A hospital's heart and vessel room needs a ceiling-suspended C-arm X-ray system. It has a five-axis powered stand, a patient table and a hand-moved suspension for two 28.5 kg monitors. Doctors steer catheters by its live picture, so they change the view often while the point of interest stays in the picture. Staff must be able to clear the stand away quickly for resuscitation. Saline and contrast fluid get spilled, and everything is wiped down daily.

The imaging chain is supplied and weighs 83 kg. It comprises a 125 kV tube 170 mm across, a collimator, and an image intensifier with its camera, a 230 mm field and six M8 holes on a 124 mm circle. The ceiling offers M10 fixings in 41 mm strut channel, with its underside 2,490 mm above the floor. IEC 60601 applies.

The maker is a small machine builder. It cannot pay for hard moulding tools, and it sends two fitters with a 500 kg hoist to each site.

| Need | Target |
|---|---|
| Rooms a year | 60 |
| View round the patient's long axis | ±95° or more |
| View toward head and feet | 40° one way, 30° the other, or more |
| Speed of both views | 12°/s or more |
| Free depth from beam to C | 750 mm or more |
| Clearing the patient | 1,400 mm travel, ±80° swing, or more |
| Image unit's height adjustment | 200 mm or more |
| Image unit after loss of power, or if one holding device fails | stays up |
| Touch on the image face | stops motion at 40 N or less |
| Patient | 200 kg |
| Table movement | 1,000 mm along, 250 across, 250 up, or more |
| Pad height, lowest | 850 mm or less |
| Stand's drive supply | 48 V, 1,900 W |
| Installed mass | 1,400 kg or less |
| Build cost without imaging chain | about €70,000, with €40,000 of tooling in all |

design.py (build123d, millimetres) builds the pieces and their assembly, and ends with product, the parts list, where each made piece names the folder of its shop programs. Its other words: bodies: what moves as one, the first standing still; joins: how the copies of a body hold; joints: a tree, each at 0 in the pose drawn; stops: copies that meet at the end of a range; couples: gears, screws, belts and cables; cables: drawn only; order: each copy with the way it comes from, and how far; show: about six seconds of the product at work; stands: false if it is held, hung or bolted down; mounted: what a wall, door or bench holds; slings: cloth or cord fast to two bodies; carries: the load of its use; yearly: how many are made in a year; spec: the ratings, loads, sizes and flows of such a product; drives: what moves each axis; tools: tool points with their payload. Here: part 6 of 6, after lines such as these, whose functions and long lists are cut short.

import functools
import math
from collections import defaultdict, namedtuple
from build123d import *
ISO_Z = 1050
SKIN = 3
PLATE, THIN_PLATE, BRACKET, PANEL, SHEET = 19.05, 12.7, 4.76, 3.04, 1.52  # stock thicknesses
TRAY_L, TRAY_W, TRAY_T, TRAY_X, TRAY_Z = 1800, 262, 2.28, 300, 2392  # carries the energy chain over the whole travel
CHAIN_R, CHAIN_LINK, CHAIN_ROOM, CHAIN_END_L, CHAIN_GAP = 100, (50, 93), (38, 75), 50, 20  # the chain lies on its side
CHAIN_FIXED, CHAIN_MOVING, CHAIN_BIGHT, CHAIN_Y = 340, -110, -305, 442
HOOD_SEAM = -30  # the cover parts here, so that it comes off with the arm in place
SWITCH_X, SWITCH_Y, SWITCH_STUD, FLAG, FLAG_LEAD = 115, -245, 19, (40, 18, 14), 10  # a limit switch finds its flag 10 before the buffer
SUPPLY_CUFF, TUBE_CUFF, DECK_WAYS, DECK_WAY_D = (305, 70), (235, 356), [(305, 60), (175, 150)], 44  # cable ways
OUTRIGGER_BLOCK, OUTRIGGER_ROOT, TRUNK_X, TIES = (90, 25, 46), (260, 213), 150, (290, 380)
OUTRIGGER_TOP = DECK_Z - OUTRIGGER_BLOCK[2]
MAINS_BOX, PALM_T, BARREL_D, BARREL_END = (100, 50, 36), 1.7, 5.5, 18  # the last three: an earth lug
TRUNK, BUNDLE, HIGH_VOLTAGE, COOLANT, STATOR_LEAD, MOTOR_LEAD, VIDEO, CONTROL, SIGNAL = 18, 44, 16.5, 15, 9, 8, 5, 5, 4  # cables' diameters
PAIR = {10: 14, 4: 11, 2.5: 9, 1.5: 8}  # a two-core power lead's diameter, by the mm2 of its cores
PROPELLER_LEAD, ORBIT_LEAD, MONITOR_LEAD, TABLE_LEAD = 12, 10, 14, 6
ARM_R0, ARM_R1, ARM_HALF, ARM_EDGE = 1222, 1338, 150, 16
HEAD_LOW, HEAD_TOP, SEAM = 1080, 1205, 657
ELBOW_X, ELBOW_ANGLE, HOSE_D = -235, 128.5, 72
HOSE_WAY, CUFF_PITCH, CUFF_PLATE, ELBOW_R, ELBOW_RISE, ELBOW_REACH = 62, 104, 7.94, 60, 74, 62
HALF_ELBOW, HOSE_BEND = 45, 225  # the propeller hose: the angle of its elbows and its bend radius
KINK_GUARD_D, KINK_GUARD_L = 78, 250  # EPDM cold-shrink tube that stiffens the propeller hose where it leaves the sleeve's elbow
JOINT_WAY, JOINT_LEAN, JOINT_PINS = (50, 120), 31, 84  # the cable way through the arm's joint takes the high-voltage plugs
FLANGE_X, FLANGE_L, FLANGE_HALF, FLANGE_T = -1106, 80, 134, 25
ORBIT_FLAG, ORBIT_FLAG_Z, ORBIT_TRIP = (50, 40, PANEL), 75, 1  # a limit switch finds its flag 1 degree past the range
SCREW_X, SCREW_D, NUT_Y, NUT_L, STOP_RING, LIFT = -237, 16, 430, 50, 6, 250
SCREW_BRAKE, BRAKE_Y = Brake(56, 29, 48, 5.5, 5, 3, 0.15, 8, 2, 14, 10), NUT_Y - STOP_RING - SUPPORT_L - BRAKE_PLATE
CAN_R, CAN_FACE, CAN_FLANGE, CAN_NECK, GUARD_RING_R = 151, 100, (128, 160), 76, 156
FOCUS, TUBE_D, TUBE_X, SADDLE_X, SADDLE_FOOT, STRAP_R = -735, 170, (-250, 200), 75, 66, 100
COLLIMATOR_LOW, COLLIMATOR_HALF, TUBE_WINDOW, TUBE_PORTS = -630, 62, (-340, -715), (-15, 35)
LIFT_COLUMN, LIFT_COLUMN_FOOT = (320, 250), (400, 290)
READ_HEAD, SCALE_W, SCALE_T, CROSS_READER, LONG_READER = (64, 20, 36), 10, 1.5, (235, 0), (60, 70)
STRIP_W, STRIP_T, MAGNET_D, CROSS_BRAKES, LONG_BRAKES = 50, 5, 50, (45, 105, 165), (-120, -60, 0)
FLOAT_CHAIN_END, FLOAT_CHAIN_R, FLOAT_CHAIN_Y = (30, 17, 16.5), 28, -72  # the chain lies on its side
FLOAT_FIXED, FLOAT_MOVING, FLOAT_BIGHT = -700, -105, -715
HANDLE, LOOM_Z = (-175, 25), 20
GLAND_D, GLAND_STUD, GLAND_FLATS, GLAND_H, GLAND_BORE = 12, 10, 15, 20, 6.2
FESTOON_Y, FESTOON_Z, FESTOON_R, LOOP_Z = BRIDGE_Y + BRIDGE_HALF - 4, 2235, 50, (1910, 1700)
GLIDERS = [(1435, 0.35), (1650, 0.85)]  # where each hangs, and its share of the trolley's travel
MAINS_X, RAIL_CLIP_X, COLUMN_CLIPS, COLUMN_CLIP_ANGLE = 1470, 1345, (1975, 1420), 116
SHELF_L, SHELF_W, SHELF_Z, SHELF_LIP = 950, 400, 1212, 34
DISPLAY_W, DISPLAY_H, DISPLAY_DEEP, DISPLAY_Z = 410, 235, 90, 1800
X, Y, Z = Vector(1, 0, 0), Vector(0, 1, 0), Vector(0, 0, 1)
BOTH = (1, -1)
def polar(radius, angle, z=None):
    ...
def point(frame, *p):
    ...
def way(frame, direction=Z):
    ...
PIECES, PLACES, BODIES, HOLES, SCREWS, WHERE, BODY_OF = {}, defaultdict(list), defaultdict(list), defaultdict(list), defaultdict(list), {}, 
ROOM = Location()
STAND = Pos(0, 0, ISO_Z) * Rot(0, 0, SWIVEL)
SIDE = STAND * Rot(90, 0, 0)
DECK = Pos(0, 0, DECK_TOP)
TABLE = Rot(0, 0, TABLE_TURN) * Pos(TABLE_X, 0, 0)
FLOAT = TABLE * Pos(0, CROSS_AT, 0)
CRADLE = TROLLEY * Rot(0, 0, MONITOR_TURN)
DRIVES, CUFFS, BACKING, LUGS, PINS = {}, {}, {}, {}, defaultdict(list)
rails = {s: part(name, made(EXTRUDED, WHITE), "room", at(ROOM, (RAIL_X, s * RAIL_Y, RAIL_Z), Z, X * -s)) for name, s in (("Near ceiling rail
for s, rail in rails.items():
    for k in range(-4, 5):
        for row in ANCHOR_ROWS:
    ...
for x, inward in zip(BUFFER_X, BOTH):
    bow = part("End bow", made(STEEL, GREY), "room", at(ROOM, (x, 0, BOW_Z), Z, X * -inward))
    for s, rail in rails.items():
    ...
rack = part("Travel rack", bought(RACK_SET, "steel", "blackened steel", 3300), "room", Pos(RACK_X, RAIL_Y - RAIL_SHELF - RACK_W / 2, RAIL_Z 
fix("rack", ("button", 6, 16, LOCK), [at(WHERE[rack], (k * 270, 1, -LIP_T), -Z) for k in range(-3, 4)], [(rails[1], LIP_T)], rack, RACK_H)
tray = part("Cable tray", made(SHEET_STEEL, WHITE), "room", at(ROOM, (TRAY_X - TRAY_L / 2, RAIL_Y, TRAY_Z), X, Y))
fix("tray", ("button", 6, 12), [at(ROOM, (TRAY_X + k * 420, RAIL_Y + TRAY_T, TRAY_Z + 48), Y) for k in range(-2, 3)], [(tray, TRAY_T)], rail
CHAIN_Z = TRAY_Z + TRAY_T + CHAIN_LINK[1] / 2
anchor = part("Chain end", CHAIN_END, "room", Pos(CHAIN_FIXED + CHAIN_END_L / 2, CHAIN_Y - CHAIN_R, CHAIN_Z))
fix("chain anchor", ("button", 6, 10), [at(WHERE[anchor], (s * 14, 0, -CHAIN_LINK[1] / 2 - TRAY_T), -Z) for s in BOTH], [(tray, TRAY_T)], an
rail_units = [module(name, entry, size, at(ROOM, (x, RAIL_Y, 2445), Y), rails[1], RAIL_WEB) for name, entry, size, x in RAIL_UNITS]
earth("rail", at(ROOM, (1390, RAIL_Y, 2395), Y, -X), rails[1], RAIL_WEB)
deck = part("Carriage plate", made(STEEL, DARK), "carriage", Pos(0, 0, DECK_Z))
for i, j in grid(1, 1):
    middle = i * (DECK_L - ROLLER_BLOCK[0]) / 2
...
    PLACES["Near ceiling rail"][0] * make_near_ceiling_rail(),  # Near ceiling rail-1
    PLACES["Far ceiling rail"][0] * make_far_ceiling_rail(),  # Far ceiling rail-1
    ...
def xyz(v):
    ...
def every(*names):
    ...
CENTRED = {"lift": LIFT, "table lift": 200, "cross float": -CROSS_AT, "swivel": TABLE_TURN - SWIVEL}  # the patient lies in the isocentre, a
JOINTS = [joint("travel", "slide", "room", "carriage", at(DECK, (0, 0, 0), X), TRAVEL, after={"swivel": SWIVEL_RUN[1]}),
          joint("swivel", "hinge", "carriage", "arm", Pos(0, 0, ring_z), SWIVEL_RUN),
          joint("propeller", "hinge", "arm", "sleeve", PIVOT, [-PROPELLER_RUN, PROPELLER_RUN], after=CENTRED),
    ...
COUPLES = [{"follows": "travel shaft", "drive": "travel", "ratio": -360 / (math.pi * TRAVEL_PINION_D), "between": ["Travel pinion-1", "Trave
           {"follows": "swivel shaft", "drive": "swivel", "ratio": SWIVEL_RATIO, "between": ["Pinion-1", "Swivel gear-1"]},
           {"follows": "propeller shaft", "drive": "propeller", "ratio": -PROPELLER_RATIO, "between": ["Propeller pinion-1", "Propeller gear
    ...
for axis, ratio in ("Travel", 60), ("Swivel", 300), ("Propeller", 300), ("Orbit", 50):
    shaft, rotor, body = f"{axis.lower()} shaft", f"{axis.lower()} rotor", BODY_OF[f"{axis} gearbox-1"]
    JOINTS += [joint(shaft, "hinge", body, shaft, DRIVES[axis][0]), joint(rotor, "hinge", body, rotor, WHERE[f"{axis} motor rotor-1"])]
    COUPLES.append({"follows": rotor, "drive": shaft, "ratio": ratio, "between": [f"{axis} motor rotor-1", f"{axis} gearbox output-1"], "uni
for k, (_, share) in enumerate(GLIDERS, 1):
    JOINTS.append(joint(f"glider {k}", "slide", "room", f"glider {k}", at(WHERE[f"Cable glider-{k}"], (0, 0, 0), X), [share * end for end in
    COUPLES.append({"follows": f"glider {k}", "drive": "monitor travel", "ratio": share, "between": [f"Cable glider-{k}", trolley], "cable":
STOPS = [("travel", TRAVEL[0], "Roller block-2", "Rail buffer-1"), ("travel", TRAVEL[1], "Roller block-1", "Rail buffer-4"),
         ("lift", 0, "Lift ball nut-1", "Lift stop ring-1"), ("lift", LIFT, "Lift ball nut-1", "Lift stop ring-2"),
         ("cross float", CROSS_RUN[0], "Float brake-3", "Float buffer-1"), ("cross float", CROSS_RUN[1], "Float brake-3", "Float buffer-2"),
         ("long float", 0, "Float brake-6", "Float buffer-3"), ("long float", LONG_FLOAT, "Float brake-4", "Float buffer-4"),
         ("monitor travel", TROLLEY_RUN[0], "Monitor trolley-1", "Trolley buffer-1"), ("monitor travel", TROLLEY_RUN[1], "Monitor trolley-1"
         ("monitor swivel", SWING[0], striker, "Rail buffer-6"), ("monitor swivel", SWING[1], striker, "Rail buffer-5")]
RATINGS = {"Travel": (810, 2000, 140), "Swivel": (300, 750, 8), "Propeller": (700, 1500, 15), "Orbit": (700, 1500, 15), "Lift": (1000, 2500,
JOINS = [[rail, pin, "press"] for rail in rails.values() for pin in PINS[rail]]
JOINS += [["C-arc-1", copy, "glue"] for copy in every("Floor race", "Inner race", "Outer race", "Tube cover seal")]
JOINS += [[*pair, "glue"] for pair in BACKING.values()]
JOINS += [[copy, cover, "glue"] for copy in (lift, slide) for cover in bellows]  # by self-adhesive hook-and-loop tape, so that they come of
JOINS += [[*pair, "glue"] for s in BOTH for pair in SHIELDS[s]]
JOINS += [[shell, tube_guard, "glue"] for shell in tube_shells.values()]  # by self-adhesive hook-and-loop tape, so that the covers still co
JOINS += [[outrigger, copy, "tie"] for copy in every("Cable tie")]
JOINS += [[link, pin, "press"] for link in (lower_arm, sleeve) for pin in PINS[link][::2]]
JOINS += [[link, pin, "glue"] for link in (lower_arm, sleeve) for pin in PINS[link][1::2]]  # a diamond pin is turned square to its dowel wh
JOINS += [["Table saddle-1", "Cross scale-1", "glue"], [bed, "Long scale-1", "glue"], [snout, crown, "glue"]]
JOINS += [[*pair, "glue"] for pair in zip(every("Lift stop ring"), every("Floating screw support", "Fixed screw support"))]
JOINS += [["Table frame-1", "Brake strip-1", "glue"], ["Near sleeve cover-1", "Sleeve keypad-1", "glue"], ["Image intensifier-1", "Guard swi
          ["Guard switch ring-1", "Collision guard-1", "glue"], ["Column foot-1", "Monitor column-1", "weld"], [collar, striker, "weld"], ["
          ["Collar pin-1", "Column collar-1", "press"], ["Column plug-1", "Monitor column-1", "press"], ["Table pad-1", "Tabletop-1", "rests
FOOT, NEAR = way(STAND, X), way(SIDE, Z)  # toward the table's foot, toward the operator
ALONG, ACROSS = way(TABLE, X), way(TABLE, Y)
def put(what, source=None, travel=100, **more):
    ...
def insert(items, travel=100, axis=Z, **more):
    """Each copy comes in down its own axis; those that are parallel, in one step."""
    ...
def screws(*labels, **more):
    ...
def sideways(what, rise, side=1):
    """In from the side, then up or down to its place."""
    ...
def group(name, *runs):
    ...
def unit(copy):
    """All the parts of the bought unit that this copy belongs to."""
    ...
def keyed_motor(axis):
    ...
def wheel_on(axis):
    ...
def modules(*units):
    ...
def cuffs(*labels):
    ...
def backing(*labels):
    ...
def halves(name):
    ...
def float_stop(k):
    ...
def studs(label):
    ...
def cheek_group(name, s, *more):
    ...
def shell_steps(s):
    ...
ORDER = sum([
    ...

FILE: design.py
    group("swivel stop", put(swivel_stop), insert(every("Swivel buffer"), 30)),
    group("upper arm", put(upper_arm), put("Swivel hub-1", Z), put("Swivel gear-1", Z), cuffs("arm supply", "arm tube")),
    # the upper arm is bolted to the carriage on the floor, where its screws are open from above; a hoist then runs both into the rails
    group("carriage", put(deck), insert(every("Roller block", "Roller block left")), screws("roller blocks"), insert(every("Jam nut")), insert(SCREWS["guide rollers"]),
          insert(every("Wheel shim"), 50), insert(every("Carriage wheel"), 50), insert(every("Wheel bush"), 50, -Z), screws("wheels"),
          put("@travel drive", Z), screws("Travel gearbox"), put("@swivel drive", Z, 150), screws("Swivel gearbox"), modules(*carriage_units),
          insert(carriage_switches), put(unit("Swivel bearing outer ring-1"), -Z), screws("swivel ring", "carriage earth", "carriage cover posts"),
          wheel_on("Swivel"), put(spacer, -Z), put("@outrigger", -Z), screws("outrigger"),
          put("@upper arm", -Z, 150), put(dog, Z), screws("swivel hub"), put("@swivel stop", Z), screws("swivel stop")),
    put("@carriage", -X, 1300),
    put(every("Buffer block")[:2], -X, 150), put(every("Buffer block")[2:], X, 300), screws("buffer blocks"), insert(SCREWS["buffers"], 40), put(every("End bow"), -Z), screws("bows"),
    put(every("Chain spacer"), Z), put(tow, X), screws("chain tow"),
    # carriage cover and L-arm
    group("far carriage cover", put(hoods[1]), backing("carriage supply"), cuffs("carriage supply")),
    put("@far carriage cover", path=[xyz(Z * -30), xyz(Y * 222), xyz(Z * -15), xyz(Y * 150), xyz(Z * -300)]),
    put(hoods[-1], path=[xyz(Z * -10), xyz(Y * -222), xyz(Z * -300)]),
    *(put(copy, path=[xyz(Z * -14), xyz(Y * math.copysign(250, WHERE[copy].position.Y - HOOD_SEAM))]) for copy in SCREWS["carriage cover washers"] + SCREWS["carriage cover"][::-1]),
    cuffs("carriage tube"), put("Swivel cap-1", -Z, 40), screws("swivel cap"),
    group("lower arm", put(lower_arm), insert(PINS[lower_arm], 30)),
    put("@lower arm", -Z), screws("arm joint"),
    # propeller
    put(unit("Propeller bearing outer ring-1"), FOOT, 50), screws("propeller ring"),
    group("sleeve frame", put(sleeve), put("Propeller shaft-1", -FOOT), insert(PINS[sleeve], 30)),
    group("propeller gear", put("Propeller gear-1"), insert(stop_pin, 60), insert(vane, 40), screws("propeller flag")),
    put("@sleeve frame", FOOT), put("@propeller gear", -FOOT), screws("propeller shaft"),
    group("propeller drive", keyed_motor("Propeller"), put(lid, FOOT), screws("Propeller gearbox"), wheel_on("Propeller")),
    put("@propeller drive", -FOOT), screws("motor plate"), insert(propeller_switches, 40),

    put(chassis[1], NEAR), put(chassis[-1], -NEAR), screws("chassis"), modules(*amplifiers, fuses, terminals), screws("arm earth", "board posts"), insert(board), screws("board", "housing posts"),
    group("near shell", shell_steps(1)), group("far shell", shell_steps(-1), backing("housing"), cuffs("housing")),
    put("@near shell", NEAR, 200), put("@far shell", -NEAR, 200), screws("housing"), insert(rear, 150), screws("rear panel"),
    # arc, with the lift
    group("lift screw", put(unit("Lift ball screw-1")), put("Lift stop ring-1", -Z), put("Lift stop ring-2", Z), put(unit("Floating screw support-1"), -Z),
          put(unit("Fixed screw support-1"), Z), insert("Screw lock nut-1"), insert("Lift motor plate-1"), screws("lift motor plate"), insert("Screw pulley-1"), insert(SCREWS["Screw pulley"]),
          put("Screw brake plate-1", -Z), screws("brake plate"), insert("Brake key-1", 40), insert(unit("Screw brake body-1"), 40), screws("screw brake")),
    group("lift", put(lift), put(unit("Lift profile rail-1"), FOOT), screws("Lift rails", aside={f"Lift guide block-{k}": [0, 0, 25] for k in (1, 3)}),
          put("@lift screw", FOOT), screws("supports"), sideways(unit("Lift motor stator-1"), -32), sideways(SCREWS["lift motor"][1::2], -12), sideways(SCREWS["lift motor"][::2], -12, -1),
          sideways("Motor pulley-1", 22), insert(SCREWS["Motor pulley"], 120), put("Lift belt-1", in_place="threaded"), put(slide, FOOT), screws("Lift blocks", "ball nut"), put(bellows, FOOT),
          put(every("Cover bar"), FOOT), screws("cover bars")),
    group("arc", put(arc), put(["Floor race-1", "Inner race-1", "Outer race-1"], NEAR, 40), put(["Floor race-2", "Inner race-2", "Outer race-2"], -NEAR, 40),
          insert(every("Orbit stop"), 40), screws("orbit stops"), insert(every("Orbit flag"), 20), screws("orbit flags"),
          insert(nose, 50, Y), screws("nose"), put("@lift", way(SIDE, polar(-1, 122.5, 0))), screws("lift frame"), put(every("Tube saddle"), Z), screws("saddles", "arc earth")),
    put("@arc", FOOT, 300),
    # orbital rollers and drive
    group("orbit drive", keyed_motor("Orbit"), wheel_on("Orbit")),
    cheek_group("far cheek", -1, screws("sleeve earth"), put("@orbit drive", NEAR), screws("Orbit gearbox"), insert(every("Idler post"), 150), put(unit("Idler roller-1"), NEAR), screws("idlers")),
    put("@far cheek", -NEAR, 200), screws("cheek -1"), insert(every("Belt comb"), 30), put(unit("Orbit belt-1"), in_place="threaded"), insert(every("Belt clamp"), 30), screws("belt clamps"),
    cheek_group("near cheek", 1, insert(every("Switch block"), 40), screws("switch blocks"), insert(orbit_switches, 40)), put("@near cheek", NEAR), screws("cheek 1"),
    put("Near sleeve cover-1", NEAR), put("Far sleeve cover-1", -NEAR), screws("sleeve cover 1", "sleeve cover -1"), insert("Sleeve keypad-1"), cuffs("sleeve in", "sleeve out"),
    # intensifier and camera
    put(["Near lift cover-1", "Gusset cover-1"], NEAR, 150), put(["Far lift cover-1", "Gusset cover-2"], -NEAR, 150), screws("lift cover", "gussets"), put("Intensifier holder-1", FOOT), screws("holder"),
    group("intensifier", put(unit(can)), put("Scatter grid-1", -Z), put(keeper, -Z), screws("grid ring"), put(bell, Z, 450), screws("intensifier cover"),
          put("Guard switch ring-1", -Z), put("Collision guard-1", -Z)),
    put("@intensifier", -Z, 280), put(weight, Z), insert(SCREWS["intensifier"], 130), screws("intensifier earth"), put(cap, Z), put(unit(camera), Z), insert(SCREWS["camera"], 170),
    # tube and collimator
    put(tube, Z), put(every("Tube clamp"), Z, 120), screws("tube clamps"), put(collimator, Z), insert(SCREWS["collimator"], 120),
    put(every("Tube cover seal"), Z, 20), group("far tube cover", put(tube_shells[-1]), backing("tube"), cuffs("tube")),
    put(tube_shells[1], NEAR, 150), put("@far tube cover", -NEAR, 150), screws("tube covers"), put(tube_guard, way(SIDE, polar(1, 135, 0)), 60), insert(unit("Bail switch-1"), 60), screws("bail switches"),
    put(snout, Z), screws("collimator cover"), put(crown, Z), put("Guard bail-1", way(SIDE, BAIL_LEG), 60), insert(SCREWS["bail"], 10),
    # table
    put(base, Z), put(unit(column), Z), screws("column foot"), modules(*table_units), screws("table earth"), halves("Plinth half"), insert("Plinth grommet-1", 20),
    group("table head", put(head), put(every("Cross guide block") + every("Float brake")[:3], Z), screws("Cross blocks", "cross brake", "head earth"), modules(readers[0])),
    put("@table head", Z), screws("column head"), halves("Pedestal cover"),
    *(group(f"float stop {k}", put(f"Float stop-{k}"), insert(f"Float buffer-{k}", 30)) for k in range(1, 5)),
    group("float tow", put(tow_bracket), put(float_tow, ALONG, 40), screws("float tow")),
    group("trough", put(trough), put(float_anchor, Z, 40), screws("float anchor")),
    group("table saddle", put("Table saddle-1"), put(every("Long guide block") + every("Float brake")[3:], Z), screws("Long blocks", "long brake", "saddle earth"), modules(readers[1]),
          put(every("Cross profile rail", "Cross scale"), -Z), screws("Cross rails"), float_stop(1), put("@float tow", Z), screws("tow bracket")),
    put("@table saddle", ACROSS, 620), float_stop(2), halves("Saddle skirt"),
    group("table frame", put(bed), put(every("Long profile rail", "Brake strip", "Long scale"), -Z), screws("Long rails"), float_stop(3), put("@trough", -Z), screws("trough"), modules("Lead clip-1"),
          insert(every("Frame end plate")), screws("frame ends"), insert(every("Rail spacer")), put(every("Accessory rail"), -Z), screws("accessory rails", "frame earth"), insert("Equipotential pin-1", 20)),
    put("@table frame", ALONG, 1800), float_stop(4),
    put(console_base, -ACROSS), screws("console bracket", "console posts"), insert(every("Console nut", "Console gland", "Gland nut"), 20),
    group("console", put(console), insert(SCREWS["controls"], 50), put(handle_bridge, way(CONSOLE, -Z), 50), insert(SCREWS["control nuts"], 50)),
    put("@console", way(CONSOLE)), screws("console", "handle bridge"), put(top, Z), screws("tabletop"), put("Table pad-1", Z), put("Drape-1", Z, 230), put("Foot switch-1", Z),
    # monitor suspension
    put(bridge, -Z), modules(mains, "Festoon clip-1"), screws("monitor rail earth"),
    put(c_track, -Z), screws("festoon track"), put(every("Cable glider"), -X, 480), insert(every("Festoon stop"), 30), screws("festoon stops"),
    group("trolley", put(trolley), studs("trolley rollers"), insert(every("Drag plunger"), 40), insert(every("Plunger nut"), 20), insert(bush), screws("column bush"),
          insert(every("Friction washer", "Swing stop block")), screws("swing stops"), insert(SCREWS["swing buffers"], 30)),
    put("@trolley", -X, 520), put(SCREWS["monitor buffers"][:2], -X), put(SCREWS["monitor buffers"][2:], X),
    insert(every("Monitor rail end")), screws(*every("Monitor rail end")), insert(SCREWS["monitor buffers nuts"], 20),
    group("monitor column", put(pole), put("Column foot-1", -Z)),
    group("collar", put(collar), insert(striker, 30, X)),
    put("@monitor column", -Z, 150), put("@collar", Z), insert("Collar pin-1", 100), screws("column catch"), insert(catch_nut, 30), insert("Column plug-1", 25), screws("column keeper"),
    modules(*every("Festoon clip")[1:]), put(shelf, -Z), screws("shelf", "shelf earth"), put(intercom, Z), screws("intercom"),
    put(unit("Monitor case-1")[::2], way(CRADLE, -X), 500), put(unit("Monitor case-1")[1::2], way(CRADLE, X), 500), screws("monitors"),
    put(unit(display), way(CRADLE, -Y)), screws("display"),
], [])


# ---------------------------------------------------------------- cables


def led(body, frame, *corners):
    """Corners of a cable's way, on one body."""
    return [(body, point(frame, Vector(*p)), None) for p in corners]


def hose(start, end, frame, first, second):
    """A hanging run from cuff to cuff; its first points go with the one cuff's body, the rest with the other's."""
    (a, mouth), (b, tail) = ((BODY_OF[CUFFS[label][0][0]], CUFFS[label][1]) for label in (start, end))
    points = [mouth.position, *(point(frame, *p) for p in first + second), tail.position]
    ways = [way(mouth), *((q - p).normalized() + (r - q).normalized() for p, q, r in zip(points, points[1:], points[2:])), -way(tail)]
    return list(zip([a] * (len(first) + 1) + [b] * (len(second) + 1), points, ways))


def hose_loop(start, end, frame, leads, corners):
    """A run that leaves each cuff straight, by its lead, and rounds every corner to HOSE_BEND; each leg, down to the lowest point, goes with its cuff's body."""
    (a, mouth), (b, tail) = ((BODY_OF[CUFFS[label][0][0]], CUFFS[label][1]) for label in (start, end))
    path = FilletPolyline(mouth.position, point(mouth, Z * leads[0]), *(point(frame, *p) for p in corners), point(tail, Z * leads[1]), tail.position, radius=HOSE_BEND)
    stops = [(mouth.position, way(mouth))]
    for edge in path.edges():
        steps = math.ceil(edge.length / (HOSE_BEND / 5))
        stops += [(edge @ (k / steps), edge % (k / steps)) for k in range(1, steps + 1)]
    lowest = min(range(len(stops)), key=lambda k: stops[k][0].Z)
    return [(a if k < lowest else b, *stop) for k, stop in enumerate(stops)]


def cable(d, *runs, finish="black rubber"):
    """Rounds each corner to four diameters."""
    stops, through = sum(runs, []), []
    for k, (body, p, ahead) in enumerate(stops):
        before, after = p - stops[max(k - 1, 0)][1], stops[min(k + 1, len(stops) - 1)][1] - p
        if ahead is not None or k in (0, len(stops) - 1):
            through.append([body, xyz(p), xyz((before + after if ahead is None else ahead).normalized())])
        else:
            room = [leg.length * (0.95 if end else 0.49) for leg, end in ((before, k == 1 or stops[k - 1][2]), (after, k == len(stops) - 2 or stops[k + 1][2]))]
            cut = min(*room, 4 * d * math.tan(math.radians(before.get_angle(after)) / 2) + 1)
            through += [[body, xyz(p + leg.normalized() * cut * s), xyz(leg.normalized())] for leg, s in ((before, -1), (after, 1))]
    return {"d": d, "finish": finish, "through": through}


def strand(bundle, u, v):
    """The way of one cable of a bundle, u and v off its middle."""
    side, last, run = Z, Vector(bundle["through"][0][2]), []
    for body, p, ahead in bundle["through"]:
        ahead = Vector(ahead)
        side, last = side - (last + ahead) * side.dot(ahead) / (1 + last.dot(ahead)), ahead
        run.append((body, Vector(p) + side * u + ahead.cross(side) * v, ahead))
    return run


def from_lug(label, *corners):
    """An earth wire's way from the barrel of its lug."""
    return led(BODY_OF[LUGS[label]], WHERE[LUGS[label]], (BARREL_END, 0, BARREL_D / 2), (BARREL_END + 16, 0, BARREL_D / 2), *corners)


def trailing(rise, *start, past=CHAIN_END_L):
    """A cable's way from the junction box along the tray and through the energy chain, rise above the chain's middle."""
    z = CHAIN_Z + rise
    bight = [(Vector(CHAIN_BIGHT, CHAIN_Y) + polar(CHAIN_R, a, z), polar(1, a - 90, 0)) for a in (270, 225, 180, 135, 90)]
    return (led("room", ROOM, *start) + [("room", Vector(CHAIN_FIXED + past, CHAIN_Y - CHAIN_R, z), -X)] + [("room", *stop) for stop in bight]
            + [("carriage", Vector(CHAIN_MOVING + past, CHAIN_Y + CHAIN_R, z), X)])


def through_elbow(label):
    """The corner of a cable's way in a hose's elbow."""
    flange = CUFFS[label][0][0]
    return led(BODY_OF[flange], WHERE[flange], (0, 0, ELBOW_RISE))


SUPPLY_HOSE = hose("carriage supply", "arm supply", STAND, [(292, 135, 1139), (236, 270, 1064)], [(132, 340, 1047), (-24, 310, 1061)])
TUBE_HOSE = hose("carriage tube", "arm tube", STAND, [(55, 630, 1005), (-140, 645, 865)], [(-410, 565, 835), (-635, 415, 905)])
# Two half elbows hold the propeller hose out past the orbit hose, where its bight has room to open, aslant to the arc
PROPELLER_HOSE = hose_loop("housing", "sleeve in", STAND, (170, 115), [(-1400, 655, -200), (-1315, 625, -550), (-1020, 305, -590)])
ORBIT_HOSE = hose("sleeve out", "tube", STAND, [(-900, 221, -278), (-960, 241, -430), (-958, 296, -662)], [(-887, 330, -822), (-704, 330, -903), (-498, 285, -874), (-400, 220, -855)])
BEIGE, GREEN, BLUE = "#a39a70 rubber", "#7a9a2a plastic", "#35507a rubber"
ARM_MID = (ARM_R0 + ARM_R1) / 2
BUNDLE_RISE, TRUNK_RISE, UNDER_TRAY = 11, -24, TRAY_Z - BUNDLE / 2 - 4
JOINT_RUN = [Vector(FLANGE_X, SEAM) + polar(run, 90 - JOINT_LEAN, 0) for run in (110, -130)]
TO_TUBE = cable(BUNDLE, trailing(BUNDLE_RISE, (1242, 333, 2455), (1130, 342, 2455)),
                led("carriage", ROOM, (0, CHAIN_Y + CHAIN_R, CHAIN_Z + BUNDLE_RISE), (105, 660, 2445), (TUBE_CUFF[0], 650, UNDER_TRAY), (*TUBE_CUFF, UNDER_TRAY)), through_elbow("carriage tube"),
                TUBE_HOSE, led("arm", SIDE, (*ARM_WINDOWS[1], -22), polar(ARM_MID, 137, -22), *(p - Z * 22 for p in JOINT_RUN), (-1345, 497, -22),
                               (-1420, 300, -70), (-1432, 215, -97), (-1440, 125, -97), (*HOUSING_WINDOW, -97)), through_elbow("housing"),
                PROPELLER_HOSE, through_elbow("sleeve in"), led("sleeve", SIDE, (*SLEEVE_INLET, -30), (*SLEEVE_WINDOW, -30)), through_elbow("sleeve out"), ORBIT_HOSE,
                through_elbow("tube"), led("arc", SIDE, (*TUBE_WINDOW, -105)))
IN_ARC = [(-265, -803, -55), (-185, -832, -30), polar(845, ARC_WAY, 0), *(polar(920, a, 0) for a in (ARC_WAY, *range(250, 130, -12), 122.5)), polar(800, 122.5, 0)]
LIFT_LOOP = cable(12, led("arc", SIDE, (-330, 480, 0), (LIFT_WAY[0] - 8, 420, 0), (LIFT_WAY[0], 380, 0), (LIFT_WAY[0], 290, 0)),
                  led("intensifier", STAND, (-190, 70, 255), (-85, 195, 190), (10, 270, 130)), led("intensifier", BELL_WAY, (0, 0, 90), (0, 0, -10.5)))
UP_COLUMN = cable(12, led("room", TABLE, (255, -98, 70), (255, -160, 70), (-215, -160, 70), (-260, 120, 200)), led("table head", TABLE, (-230, -120, 330), (*HEAD_WAY, 440), (*HEAD_WAY, 505)))


def festoon():
    """The corners of the monitors' leads: from the mains box through its clip, in a loop to each glider, and down the column through two more clips."""
    x, y, z = RAIL_CLIP.position + Vector(-70, 5, 0)
    corners, body = [*led("room", ROOM, (MAINS_X - 38, y, z)), ("room", RAIL_CLIP.position, -X), *led("room", ROOM, (x, y, z))], "room"
    for k, ((middle, _), low) in enumerate(zip(GLIDERS, LOOP_Z), 1):
        corners += led(body, ROOM, (x, y, low))
        body, x, y = f"glider {k}", middle + FESTOON_R, FESTOON_Y
        corners += led(body, ROOM, (middle - FESTOON_R, y, low), (middle - FESTOON_R, y, FESTOON_Z), (x, y, FESTOON_Z))
    upper, lower = (place.position for place in ON_COLUMN)
    drop, entry = Vector(x, y, FESTOON_Z - 160), upper + Z * 90
    return corners + led(body, ROOM, drop) + led("trolley", ROOM, (drop + entry) / 2) + led("monitors", ROOM, entry, upper - Z * 20, lower - Z * 20)


TO_MONITOR = cable(MONITOR_LEAD, festoon())
FLOAT_CHAIN = [(body, point(FLOAT, x, y, FLOAT_CHAIN_Z + 0.5), way(FLOAT, ahead)) for body, (x, y, _), ahead in (
    ("table top", Vector(FLOAT_FIXED, FLOAT_CHAIN_Y - FLOAT_CHAIN_R), -X),
    *(("table top", Vector(FLOAT_BIGHT, FLOAT_CHAIN_Y) + polar(FLOAT_CHAIN_R, a, 0), polar(1, a - 90, 0)) for a in (270, 225, 180, 135, 90)),
    ("table saddle", Vector(FLOAT_MOVING, FLOAT_CHAIN_Y + FLOAT_CHAIN_R), X))]
LOOM = [(Vector(*spot, LOOM_Z), d) for spot, d in sorted((spot, d) for *_, d, spots in CONTROLS for spot in spots)]

# Supply rails, from the system cabinet (left out, with its breakers, battery, the inverter that backs up the table's 230 V, generator, cooler and image computer) to the far rail, the table and the monitors:
#   48 V, 40 A   drive contactor -> junction box 1 -> trunk, 2 x 10 mm2 -> junction box 2 -> carriage fuse box; on through the supply hose and the arm to the
#                terminal block -> arm fuse box. The cores stay 10 mm2 up to the fuses, and from there each amplifier has a lead of its own:
#                1 travel and 2 swivel (5 A each, fuse 10 A, 1.5 mm2), 3 propeller (15 A, fuse 20 A, 4 mm2), 4 orbit (10 A, fuse 15 A, 2.5 mm2), 5 lift (3 A, fuse 5 A, 1.5 mm2).
#                Peaks are 2.5 times these, for 0.2 s. CAN, quick stop and safe torque off reach the amplifiers in control leads of their own.
#   24 V, 10 A   safety controller; trunk, with CAN and the safety cores: brake relay board (fuse 4 A) -> the brakes (0.3 to 0.7 A an axis, fuse 1 A each), which their
#                amplifiers switch, two on one axis together; also keypad, and by spare cores of the lift's lead the intensifier, its guard and the camera.
#   tube bundle  anode and cathode cable (75 kV each), coolant feed and return (bore 10: 5 l/min take 2 kW away and lose 0.5 bar), anode stator (3 x 1.5 mm2, screened),
#                thermal switch, collimator with its guard, bail switches and tube guard, earth and video:
#                energy chain, tube hose, arm, propeller hose, sleeve, orbit hose. It passes junction box 1 unbroken, but is drawn from there
# video        duplex optical fibre: camera, lift loop, arc, then in the tube bundle to the image computer, which feeds the monitors.
#   230 V, 3 A   table control unit -> 24 V for the six float brakes, both float encoders, console and foot switch, and through the table contactor for the column's motor and brake.
#                The console's lead crosses the long float in an energy chain.
#   230 V, 2 A   mains box (fuse 3.15 A) -> monitors; their video, and 24 V, 1 A with data for display and intercom, pass through the same box.
#                All hang in a festoon on two gliders, and clips on rail and column keep its pull off the terminals.
#   earth        a core of the trunk, the hybrid leads and the table's cables ends in a lug on each link, so that no bearing or guide carries it.
# One hybrid lead joins each amplifier to its motor, brake and encoder; a potentiometer on each worm gear's output checks the encoder.
# Keypad, orbit potentiometer, worm brake and limit switches, screw brake and intensifier branch off the nearest hybrid lead at its plug, and are drawn to that motor
# The travel limit switches reach amplifier 1 through junction box 2, the propeller's and the orbit's reach amplifiers 3 and 4, and each bars its own direction.
# The stop button cuts the drives, all six. It, the guards (intensifier, collimator, bail and tube guard in series) and the enable switch each reach the safety controller on two pulsed channels.
#   quick stop   at once: each amplifier brakes its axis within its torque limit, in 0.1 s at most. Outputs A and B open 0.15 s later, whatever the axes do.
#   output A     drive contactor, table contactor, relay K1 of the board, and the first safe-torque-off input of the five amplifiers and the column's driver
#   output B     relay K2 and their second safe-torque-off input. Either output alone stops every drive and drops every brake.
#   feedback     the mirror contacts of both contactors, K1 and K2 in series: if one has stuck, the console's reset button starts nothing.
# After a collision, the override button held with the enable switch mutes the guards, never the stop button, and the axes back off at a tenth of their speed.
CABLES = [
    *(cable(HOSE_D, run) for run in (SUPPLY_HOSE, TUBE_HOSE, PROPELLER_HOSE, ORBIT_HOSE)),
    cable(KINK_GUARD_D, [stop for stop in PROPELLER_HOSE if (stop[1] - PROPELLER_HOSE[-1][1]).length < KINK_GUARD_L]),  # its lap over the elbow is not drawn
    *(cable(SIGNAL, from_lug(label, (56, 0, 16), (72, 0, 16)), finish=GREEN) for label in ("carriage", "monitor rail")),
    # the energy chains between their end brackets; their links are drawn as round sleeves
    *(cable(CHAIN_LINK[0], trailing(s * (CHAIN_LINK[1] - CHAIN_LINK[0]) / 2, past=0), finish="black plastic") for s in BOTH),
    cable(FLOAT_CHAIN_END[2], FLOAT_CHAIN, finish="black plastic"),
    # far rail
    cable(SIGNAL, from_lug("rail"), led("room", ROOM, (1310, 325, 2385), (1310, 325, 2410)), finish=GREEN),
    cable(TRUNK, led("room", ROOM, (1430, 328, 2490), (1430, 328, 2470))),
    cable(TRUNK, led("room", ROOM, (1400, 328, 2445), (1338, 328, 2445))),
    cable(MOTOR_LEAD, led("room", ROOM, (1550, 328, 2490), (1550, 328, 2480))),
    cable(SIGNAL, led("room", ROOM, (1502, 335, 2445), (1460, 335, 2445))),
    cable(MOTOR_LEAD, led("room", ROOM, (1520, 316, 2410), (1520, 316, 2375), (1280, 316, 2375), (1280, 316, 2410))),
    # carriage
    cable(TRUNK, trailing(TRUNK_RISE, (1242, 333, 2422), (1130, 342, 2422)),
          led("carriage", ROOM, (-25, CHAIN_Y + CHAIN_R, CHAIN_Z + TRUNK_RISE), (20, 575, 2420), (60, 660, 2420), (TRUNK_X, 650, 2375), (TRUNK_X, 470, OUTRIGGER_TOP + TRUNK / 2),
              (TRUNK_X, 265, OUTRIGGER_TOP + TRUNK / 2), (*DECK_WAYS[1], OUTRIGGER_TOP + TRUNK)), led("carriage", DECK, (*DECK_WAYS[1], 76), (190, -75, 55), (275, -75, 25))),
    cable(PAIR[10], led("carriage", DECK, (325, -138, 16), (325, -162, 16))),
    cable(PAIR[1.5], led("carriage", DECK, (325, -185, 30), (325, -185, 60), (325, -20, 60), (325, 50, 16), (325, 107, 16))),
    cable(PAIR[1.5], led("carriage", DECK, (278, -185, 16), (150, -185, 16), (105, -222, 16), (73, -222, 16))),
    cable(CONTROL, led("carriage", DECK, (334, -42, 16), (334, 107, 16))),
    cable(CONTROL, led("carriage", DECK, (275, -100, 16), (230, -100, 16), (170, -170, 16), (50, -170, 16), (50, -209, 16))),
    cable(MOTOR_LEAD, led("carriage", DECK, (269, 130, 16), (225, 130, 16), (205, 185, 30), (150, 185, 62), (140, 150, 62), (-47, 150, 45), (-47, 206, 36))),
    cable(MOTOR_LEAD, led("carriage", DECK, (-13, -230, 16), (-70, -230, 16), (-150, -132, 36), (-209, -132, 36))),
    cable(SIGNAL, led("carriage", DECK, (96, 142, 36), (125, 142, 36), (160, 105, 16), (240, 118, 16), (269, 118, 16))),
    cable(SIGNAL, led("carriage", DECK, (-148, -11, 36), (-148, -70, 36), (-110, -150, 60), (-40, -215, 60), (-40, -215, 16), (-13, -215, 16))),
    *(cable(SIGNAL, led("carriage", DECK, (x, SWITCH_Y, 28), (x, SWITCH_Y, 52), (x, y, 52), (190, y, 52), (245, end, 32), (275, end, 32)))
      for x, y, end in ((-SWITCH_X, -192, -122), (SWITCH_X, -198, -130))),
    # arm
    cable(TRUNK, led("carriage", DECK, (SUPPLY_CUFF[0], -42, 30), (*SUPPLY_CUFF, 30)), SUPPLY_HOSE, through_elbow("arm supply"),
          led("arm", SIDE, (*ARM_WINDOWS[0], 22), *(polar(ARM_MID, a, 22) for a in (117, 127, 137)), *(p + Z * 22 for p in JOINT_RUN), (*TRUNK_WAY, 22), (*TRUNK_WAY, CHASSIS_FACE))),
    cable(SIGNAL, from_lug("arm"), led("arm", SIDE, (-1345, 464, 106), (-1320, 464, 106)), finish=GREEN),
    cable(PAIR[10], led("arm", SIDE, (-1296, 495, 116), (-1318, 546, 116), (-1318, 540, -116), (-1265, ARM_FUSES[1], -116))),
    cable(PAIR[4], led("arm", SIDE, (-1205, 541, -116), (-1140, 541, -116), (-1215, 325, -116), (-1292, 325, -116))),
    cable(PAIR[2.5], led("arm", SIDE, (-1205, 525, -116), (-1160, 525, -116), (-1203, 400, -116), (-1272, 400, -116))),
    cable(PAIR[1.5], led("arm", SIDE, (-1216, 515, -116), (-1216, 484, -116), (-1249, 484, -116))),
    cable(CONTROL, led("arm", SIDE, (-1312, 495, 116), (-1338, 540, 116), (-1338, 540, -116), (-1326, 509, -116))),
    cable(CONTROL, led("arm", SIDE, (-1249, 455, -116), (-1226, 455, -116), (-1226, 416, -116), (-1272, 416, -116))),
    cable(CONTROL, led("arm", SIDE, (-1272, 382, -116), (-1248, 382, -116), (-1248, 342, -116), (-1292, 342, -116))),
    cable(SIGNAL, led("arm", SIDE, (-1320, 455, 126), (-1336, 455, 126), (-1330, 415, 116), (-1330, 396, 116))),
    cable(SIGNAL, led("arm", SIDE, (-1300, 445, 116), (-1300, 428, 116), (-1295, 412, 114), (-1295, 396, 114))),
    *(cable(SIGNAL, led("arm", SIDE, (x - 16, 445, 113), (x, 415, 113), (x, y, 113), (-1279, y, 113))) for x, y in ((-1260, 352), (-1252, 336))),
    *(cable(SIGNAL, led("arm", SIDE, (-1378, y, 113), (x, y, 113), (x + 20, 850 - y, 118), (-1320, 850 - y, 118))) for x, y in ((-1398, 379), (-1406, 369))),
    *(cable(SIGNAL, led("arm", SIDE, (-1378, y, 113), (x, y, 113), (x, y, 70), (end - 32, row, -70), (end - 32, row, -116), (end, row, -116)))
      for x, y, end, row in ((-1412, 359, -1378, 355), (-1404, 349, -1358, 394), (-1420, 339, -1335, 485))),
    cable(PROPELLER_LEAD, led("arm", SIDE, (-1368, 291, -116), (-1368, 250, -116), (-1366, -36, -122), (-1405, -36, -45), (-1405, -36, 9))),
    *(cable(SIGNAL, led("arm", WHERE[switch], (0, 0, 28), (0, 0, 42)), led("arm", SIDE, (-1386, y, -58), (-1356, y, z + 8), (-1356, 70, z), (-1356, 220, z), (x, 255, -116), (x, 291, -116)))
      for switch, x, y, z in zip(propeller_switches, (-1338, -1346), (42, -42), (-80, -88))),
    cable(SIGNAL, led("arm", SIDE, (-1401, 138, -100), (-1401, 138, -118), (-1357, 240, -106), (-1357, 265, -116), (-1357, 291, -116))),
    # to the tube
    *(cable(HIGH_VOLTAGE, strand(TO_TUBE, 0, 8.4 * s), led("arc", SIDE, (-340, FOCUS + y, 30), (TUBE_X[0] - 12, FOCUS + y, 30))) for s, y in zip(BOTH, TUBE_PORTS)),
    *(cable(COOLANT, strand(TO_TUBE, 13.4 * s, 0), [("arc", point(SIDE, TUBE_X[0] - 12, FOCUS + y, -20), way(SIDE, X))], finish=BLUE) for s, y in zip(BOTH, TUBE_PORTS)),
    cable(STATOR_LEAD, strand(TO_TUBE, 12.3, 12), led("arc", SIDE, (-324, -712, -50), (TUBE_X[0], -725, -50))),
    cable(SIGNAL, strand(TO_TUBE, 12.5, -13.5), led("arc", SIDE, (-335, -745, -50), (TUBE_X[0], -745, -50))),
    cable(SIGNAL, strand(TO_TUBE, 10.3, -9.5), led("arc", SIDE, (-340, -710, -60), (-300, -650, -55), (-100, -655, -50), (-100, COLLIMATOR_LOW, -50))),
    cable(SIGNAL, strand(TO_TUBE, -10.5, 9.8), led("arc", SIDE, (-340, -720, -60), (-300, -760, -60), (-265, -761, -95)), from_lug("arc")[::-1], finish=GREEN),
    *(cable(SIGNAL, led("arc", WHERE[switch], (50, 0, 13), (80, 0, 13), (80, 0, 0))) for switch in every("Bail switch")),
    cable(SIGNAL, led("arc", WHERE[crown], (*CROWN_WAY, 0), (*CROWN_WAY, -SKIN))),
    cable(SIGNAL, led("arc", TUBE_GUARD_WAY, (0, 0, 0), (0, 0, -25)), led("arc", SIDE, (-400, -652, 45), (-300, -650, 55), (-100, -655, 50), (-100, COLLIMATOR_LOW, 50))),
    # sleeve and arc
    cable(ORBIT_LEAD, led("arm", SIDE, (-1358, 410, -116), (-1405, 410, -116), (-1440, 200, -122), (-1422, 20, -112), (-1422, 20, -224)), PROPELLER_HOSE,
          led("sleeve", SIDE, (-1016, -48, -212), (-1027, -32, -68), (-1034, -98, -68), (-1067, -98, -68))),
    cable(MOTOR_LEAD, led("arm", SIDE, (-1335, 460, -116), (-1385, 460, -130), (-1425, 260, -130), (-1425, 130, -128), (-1378, 20, -112), (-1390, 20, -224)), PROPELLER_HOSE,
          led("sleeve", SIDE, (-1012, -52, -212), (-988, -52, -60), (-998, -170, -60), (-1012, -172, -212)), ORBIT_HOSE,
          led("arc", SIDE, (-342, -727, -189), (-340, -737, -60), *IN_ARC, (-380, 690, -70), (-314, 713, -80), (-314, 713, -34))),
    cable(SIGNAL, led("sleeve", SIDE, (*KEYPAD_WAY, face + SKIN), (*KEYPAD_WAY, 40), (-1044, -88, 0), (-1044, -88, -62), (-1067, -88, -62))),
    cable(SIGNAL, led("sleeve", SIDE, (-980, 63, -68), (-980, 48, -68), (-973, 38, -68), (-968, 20, -68), (-968, -60, -68), (-1020, -112, -85), (-1067, -105, -75))),
    *(cable(SIGNAL, led("sleeve", WHERE[switch], (0, 0, 28), (0, 0, 46)), led("sleeve", SIDE, (-1044, y, ORBIT_FLAG_Z), (-1044, y, -60), (-1067, y, -60)))
      for switch, y in zip(orbit_switches, (-95, -104))),
    cable(SIGNAL, from_lug("sleeve"), led("sleeve", SIDE, (-1045, -90, -80), (-1067, -92, -75)), finish=GREEN),
    cable(SIGNAL, led("sleeve", SIDE, (-1115, 150, -40.2), (-1115, 150, -14), (-1115, -98, -14), (-1074, -98, -14), (-1074, -98, -58))),

    # lift and intensifier
    cable(SIGNAL, led("arc", SIDE, (-308, 701, -28), (-308, 660, -40), (-295, 560, BRAKE_WAY[1]), (-295, *BRAKE_WAY), (SCREW_X - 14, *BRAKE_WAY), (SCREW_X, BRAKE_RELIEF_Y, -SCREW_BRAKE.d / 2))),
    cable(MOTOR_LEAD, led("arc", SIDE, (-320, 701, -28), (-350, 640, -40)), strand(LIFT_LOOP, -2.6, 0)),
    cable(VIDEO, strand(TO_TUBE, -10.8, -9.8), led("arc", SIDE, (-348, -735, -53), *(Vector(*p) + Z * 7 for p in IN_ARC), (-370, 600, 7)), strand(LIFT_LOOP, 4, 0)),
    cable(VIDEO, led("intensifier", STAND, (CAMERA_WAY[0], CAMERA_WAY[1] - 4, 265), (CAMERA_WAY[0], CAMERA_WAY[1] - 4, 605), (-100, 25, 605))),
    cable(SIGNAL, led("intensifier", STAND, (0, GUARD_RING_R, 115), (0, CAN_R, 115))),
    cable(MOTOR_LEAD, led("intensifier", STAND, (CAMERA_WAY[0], CAMERA_WAY[1] + 2.6, 263), (CAMERA_WAY[0], CAMERA_WAY[1] + 2.6, 635), (-100, 25, 635))),
    cable(SIGNAL, from_lug("intensifier"), led("intensifier", STAND, (-95, 55, 520), (CAMERA_WAY[0] + 5, CAMERA_WAY[1] - 2, 520), (CAMERA_WAY[0] + 5, CAMERA_WAY[1] - 2, 266)), finish=GREEN),
    # table
    cable(MOTOR_LEAD, led("room", TABLE, (218, 98, 45), (218, 230, 45), (218, 300, 4), (218, 420, 4)), finish="grey rubber"),

    cable(TABLE_LEAD, led("room", TABLE, (211, 98, 45), (211, 230, 45), (190, 300, 3)) + led("room", WHERE["Foot switch-1"], (60, -110, 3), (-780, -40, 3), (-780, 20, 3), (-220, 0, 3), (-120, 0, 8)), finish="grey rubber"),
    cable(MOTOR_LEAD, led("room", TABLE, (275, -98, 50), (275, -150, 50), (-260, -150, 50), (-260, -90, 40))),
    cable(MOTOR_LEAD, led("room", TABLE, (-240, -30, 40), (-240, 10, 55), (-LIFT_COLUMN[0] / 2, 10, 70))),
    cable(TABLE_LEAD, strand(UP_COLUMN, 3.1, 0), led("table head", TABLE, (HEAD_WAY[0], 2, 548), (-165, 50, 534), (CROSS_READER[0], 65, 534), (CROSS_READER[0], 20, 548))),
    cable(SIGNAL, led("table head", TABLE, (CROSS_READER[0] - READ_HEAD[1] / 2, 0, 540), (CROSS_BRAKES[-1] + MAGNET_D / 2, 0, 540))),
    cable(SIGNAL, strand(UP_COLUMN, 0, 4.2), led("table head", TABLE, (HEAD_WAY[0] + 4, 0, 545)), from_lug("head")[::-1], finish=GREEN),
    cable(TABLE_LEAD, strand(UP_COLUMN, -3.1, 0), led("table head", TABLE, (HEAD_WAY[0], -4, 554), (-10, -4, 554)),
          led("table saddle", FLOAT, (-10, -55, 548), (-164, -60, 548), (-164, -60, 593), (-135, -20, 593))),
    cable(SIGNAL, led("table saddle", FLOAT, (LONG_BRAKES[-1], 25, 604), (LONG_BRAKES[-1], LONG_READER[1], 604), (LONG_READER[0] - 20, LONG_READER[1], 604))),
    cable(SIGNAL, from_lug("saddle"), led("table saddle", FLOAT, (-140, -65, 594), (-128, -23.7, 594)), finish=GREEN),
    cable(SIGNAL, from_lug("frame"), led("table top", FLOAT, (426, -130, 594), (425, -320, 575)), led("table top", CONSOLE, (235, 0, -48), (235, 0, -PANEL - GLAND_H)), finish=GREEN),
    *(cable(SIGNAL, led(body, frame, (a + MAGNET_D / 2, 0, z), (b - MAGNET_D / 2, 0, z)))
      for body, frame, xs, z in (("table head", TABLE, CROSS_BRAKES, 540), ("table saddle", FLOAT, LONG_BRAKES, 604)) for a, b in zip(xs, xs[1:])),
    cable(TABLE_LEAD, led("table top", CONSOLE, (279, -15, 26), (230, 0, 32), (230, 0, -48)), led("table top", FLOAT, (420, -320, 575), (420, -100, 612)), led("table top", CONSOLE_CLIP, (0, 20, 0), (0, -20, 0)),
          led("table top", WHERE[float_anchor], (900, 0, -5.5), (80, 0, -5.5), (30, 0, 0)), FLOAT_CHAIN,
          led("table saddle", WHERE[float_tow], (25, 0, 0), (56, 0, 6)), led("table saddle", FLOAT, (-15, -20, 617))),
    *(cable(SIGNAL, led("table top", CONSOLE, a + (b - a).normalized() * d / 2, b + (a - b).normalized() * e / 2)) for (a, d), (b, e) in zip(LOOM, LOOM[1:])),
    # monitors
    *(cable(MONITOR_LEAD, strand(TO_MONITOR, 0, 7 * s), led("monitors", CRADLE, (7 * s, 52, 1320), (40 * s, 330, 1320), (180 * s, 330, 1320), (180 * s, 290, 1500), (180 * s, 210, 1500)), finish=BEIGE)
      for s in BOTH),
    cable(SIGNAL, strand(TO_MONITOR, -6, 0), led("monitors", CRADLE, (0, 46, 1290)), from_lug("shelf", (70, 0, BARREL_D / 2), (70, 0, 45))[::-1], finish=GREEN),
    cable(SIGNAL, strand(TO_MONITOR, 10, 0)[:-1], led("monitors", CRADLE, (25, 55, 1900), (60, 20, DISPLAY_Z), (60, -42, DISPLAY_Z)), finish=BEIGE),
    cable(SIGNAL, strand(TO_MONITOR, 6, 0), led("monitors", CRADLE, (10, 50, 1280), *((x, y, SHELF_Z + 18) for x, y in ((74, 20), (74, -110), (0, -110), (0, -144)))), finish=BEIGE),
]

product = {
    "name": "Ceiling-suspended C-arm angiography X-ray system",
    "yearly": 60,
    "pieces": PIECES,
    "bodies": dict(BODIES),
    "joins": JOINS,
    "joints": JOINTS,
    "stops": [{"joint": name, "at": value, "between": list(pair)} for name, value, *pair in STOPS],
    "couples": COUPLES,
    "slings": [[cover, "arc", "intensifier"] for cover in bellows],
    "drives": [{"joint": axis.lower(), "by": [f"{axis} motor stator-1", f"{axis} motor rotor-1"], "rated": rated, "peak": peak, "speed": speed, "brake": True}
               for axis, (rated, peak, speed) in RATINGS.items()]
    + [{"joint": "table lift", "by": [column, ram], "rated": 6000, "peak": 8000, "speed": 20, "brake": True}],
    "tools": [{"on": can, "at": [0, 0, ISO_Z + CAN_FACE], "payload_kg": 3}],
    "cables": CABLES,
    "order": ORDER,
    "show": [{"move": {**CENTRED, "monitor swivel": -20}, "seconds": 1.2},
             {"move": {"propeller": 45, "orbit": 20}, "seconds": 1.3},
             {"move": {"propeller": -45, "orbit": -20}, "seconds": 1.8},
             {"move": {"propeller": 0, "orbit": 0, "swivel": 60}, "seconds": 1.3},
             {"move": {"travel": 450, "lift": 130, "long float": 200, "cross float": 30, "monitor travel": 300}, "seconds": 1.4}],
    "carries": [{"on": ["Tabletop-1"], "newtons": 2000}],
    # The mass is an estimate for stand, rails, table and monitors together.
    # Volts and watts are those of the stand's five drives; tube, table and monitors have supplies of their own
    "spec": {"grams": 1_200_000, "volts": 48, "watts": 1900},
    "stands": False,
    "mounted": [*rails.values(), *bridge, base],  # ceiling struts, their screws and the floor anchors belong to the building
}
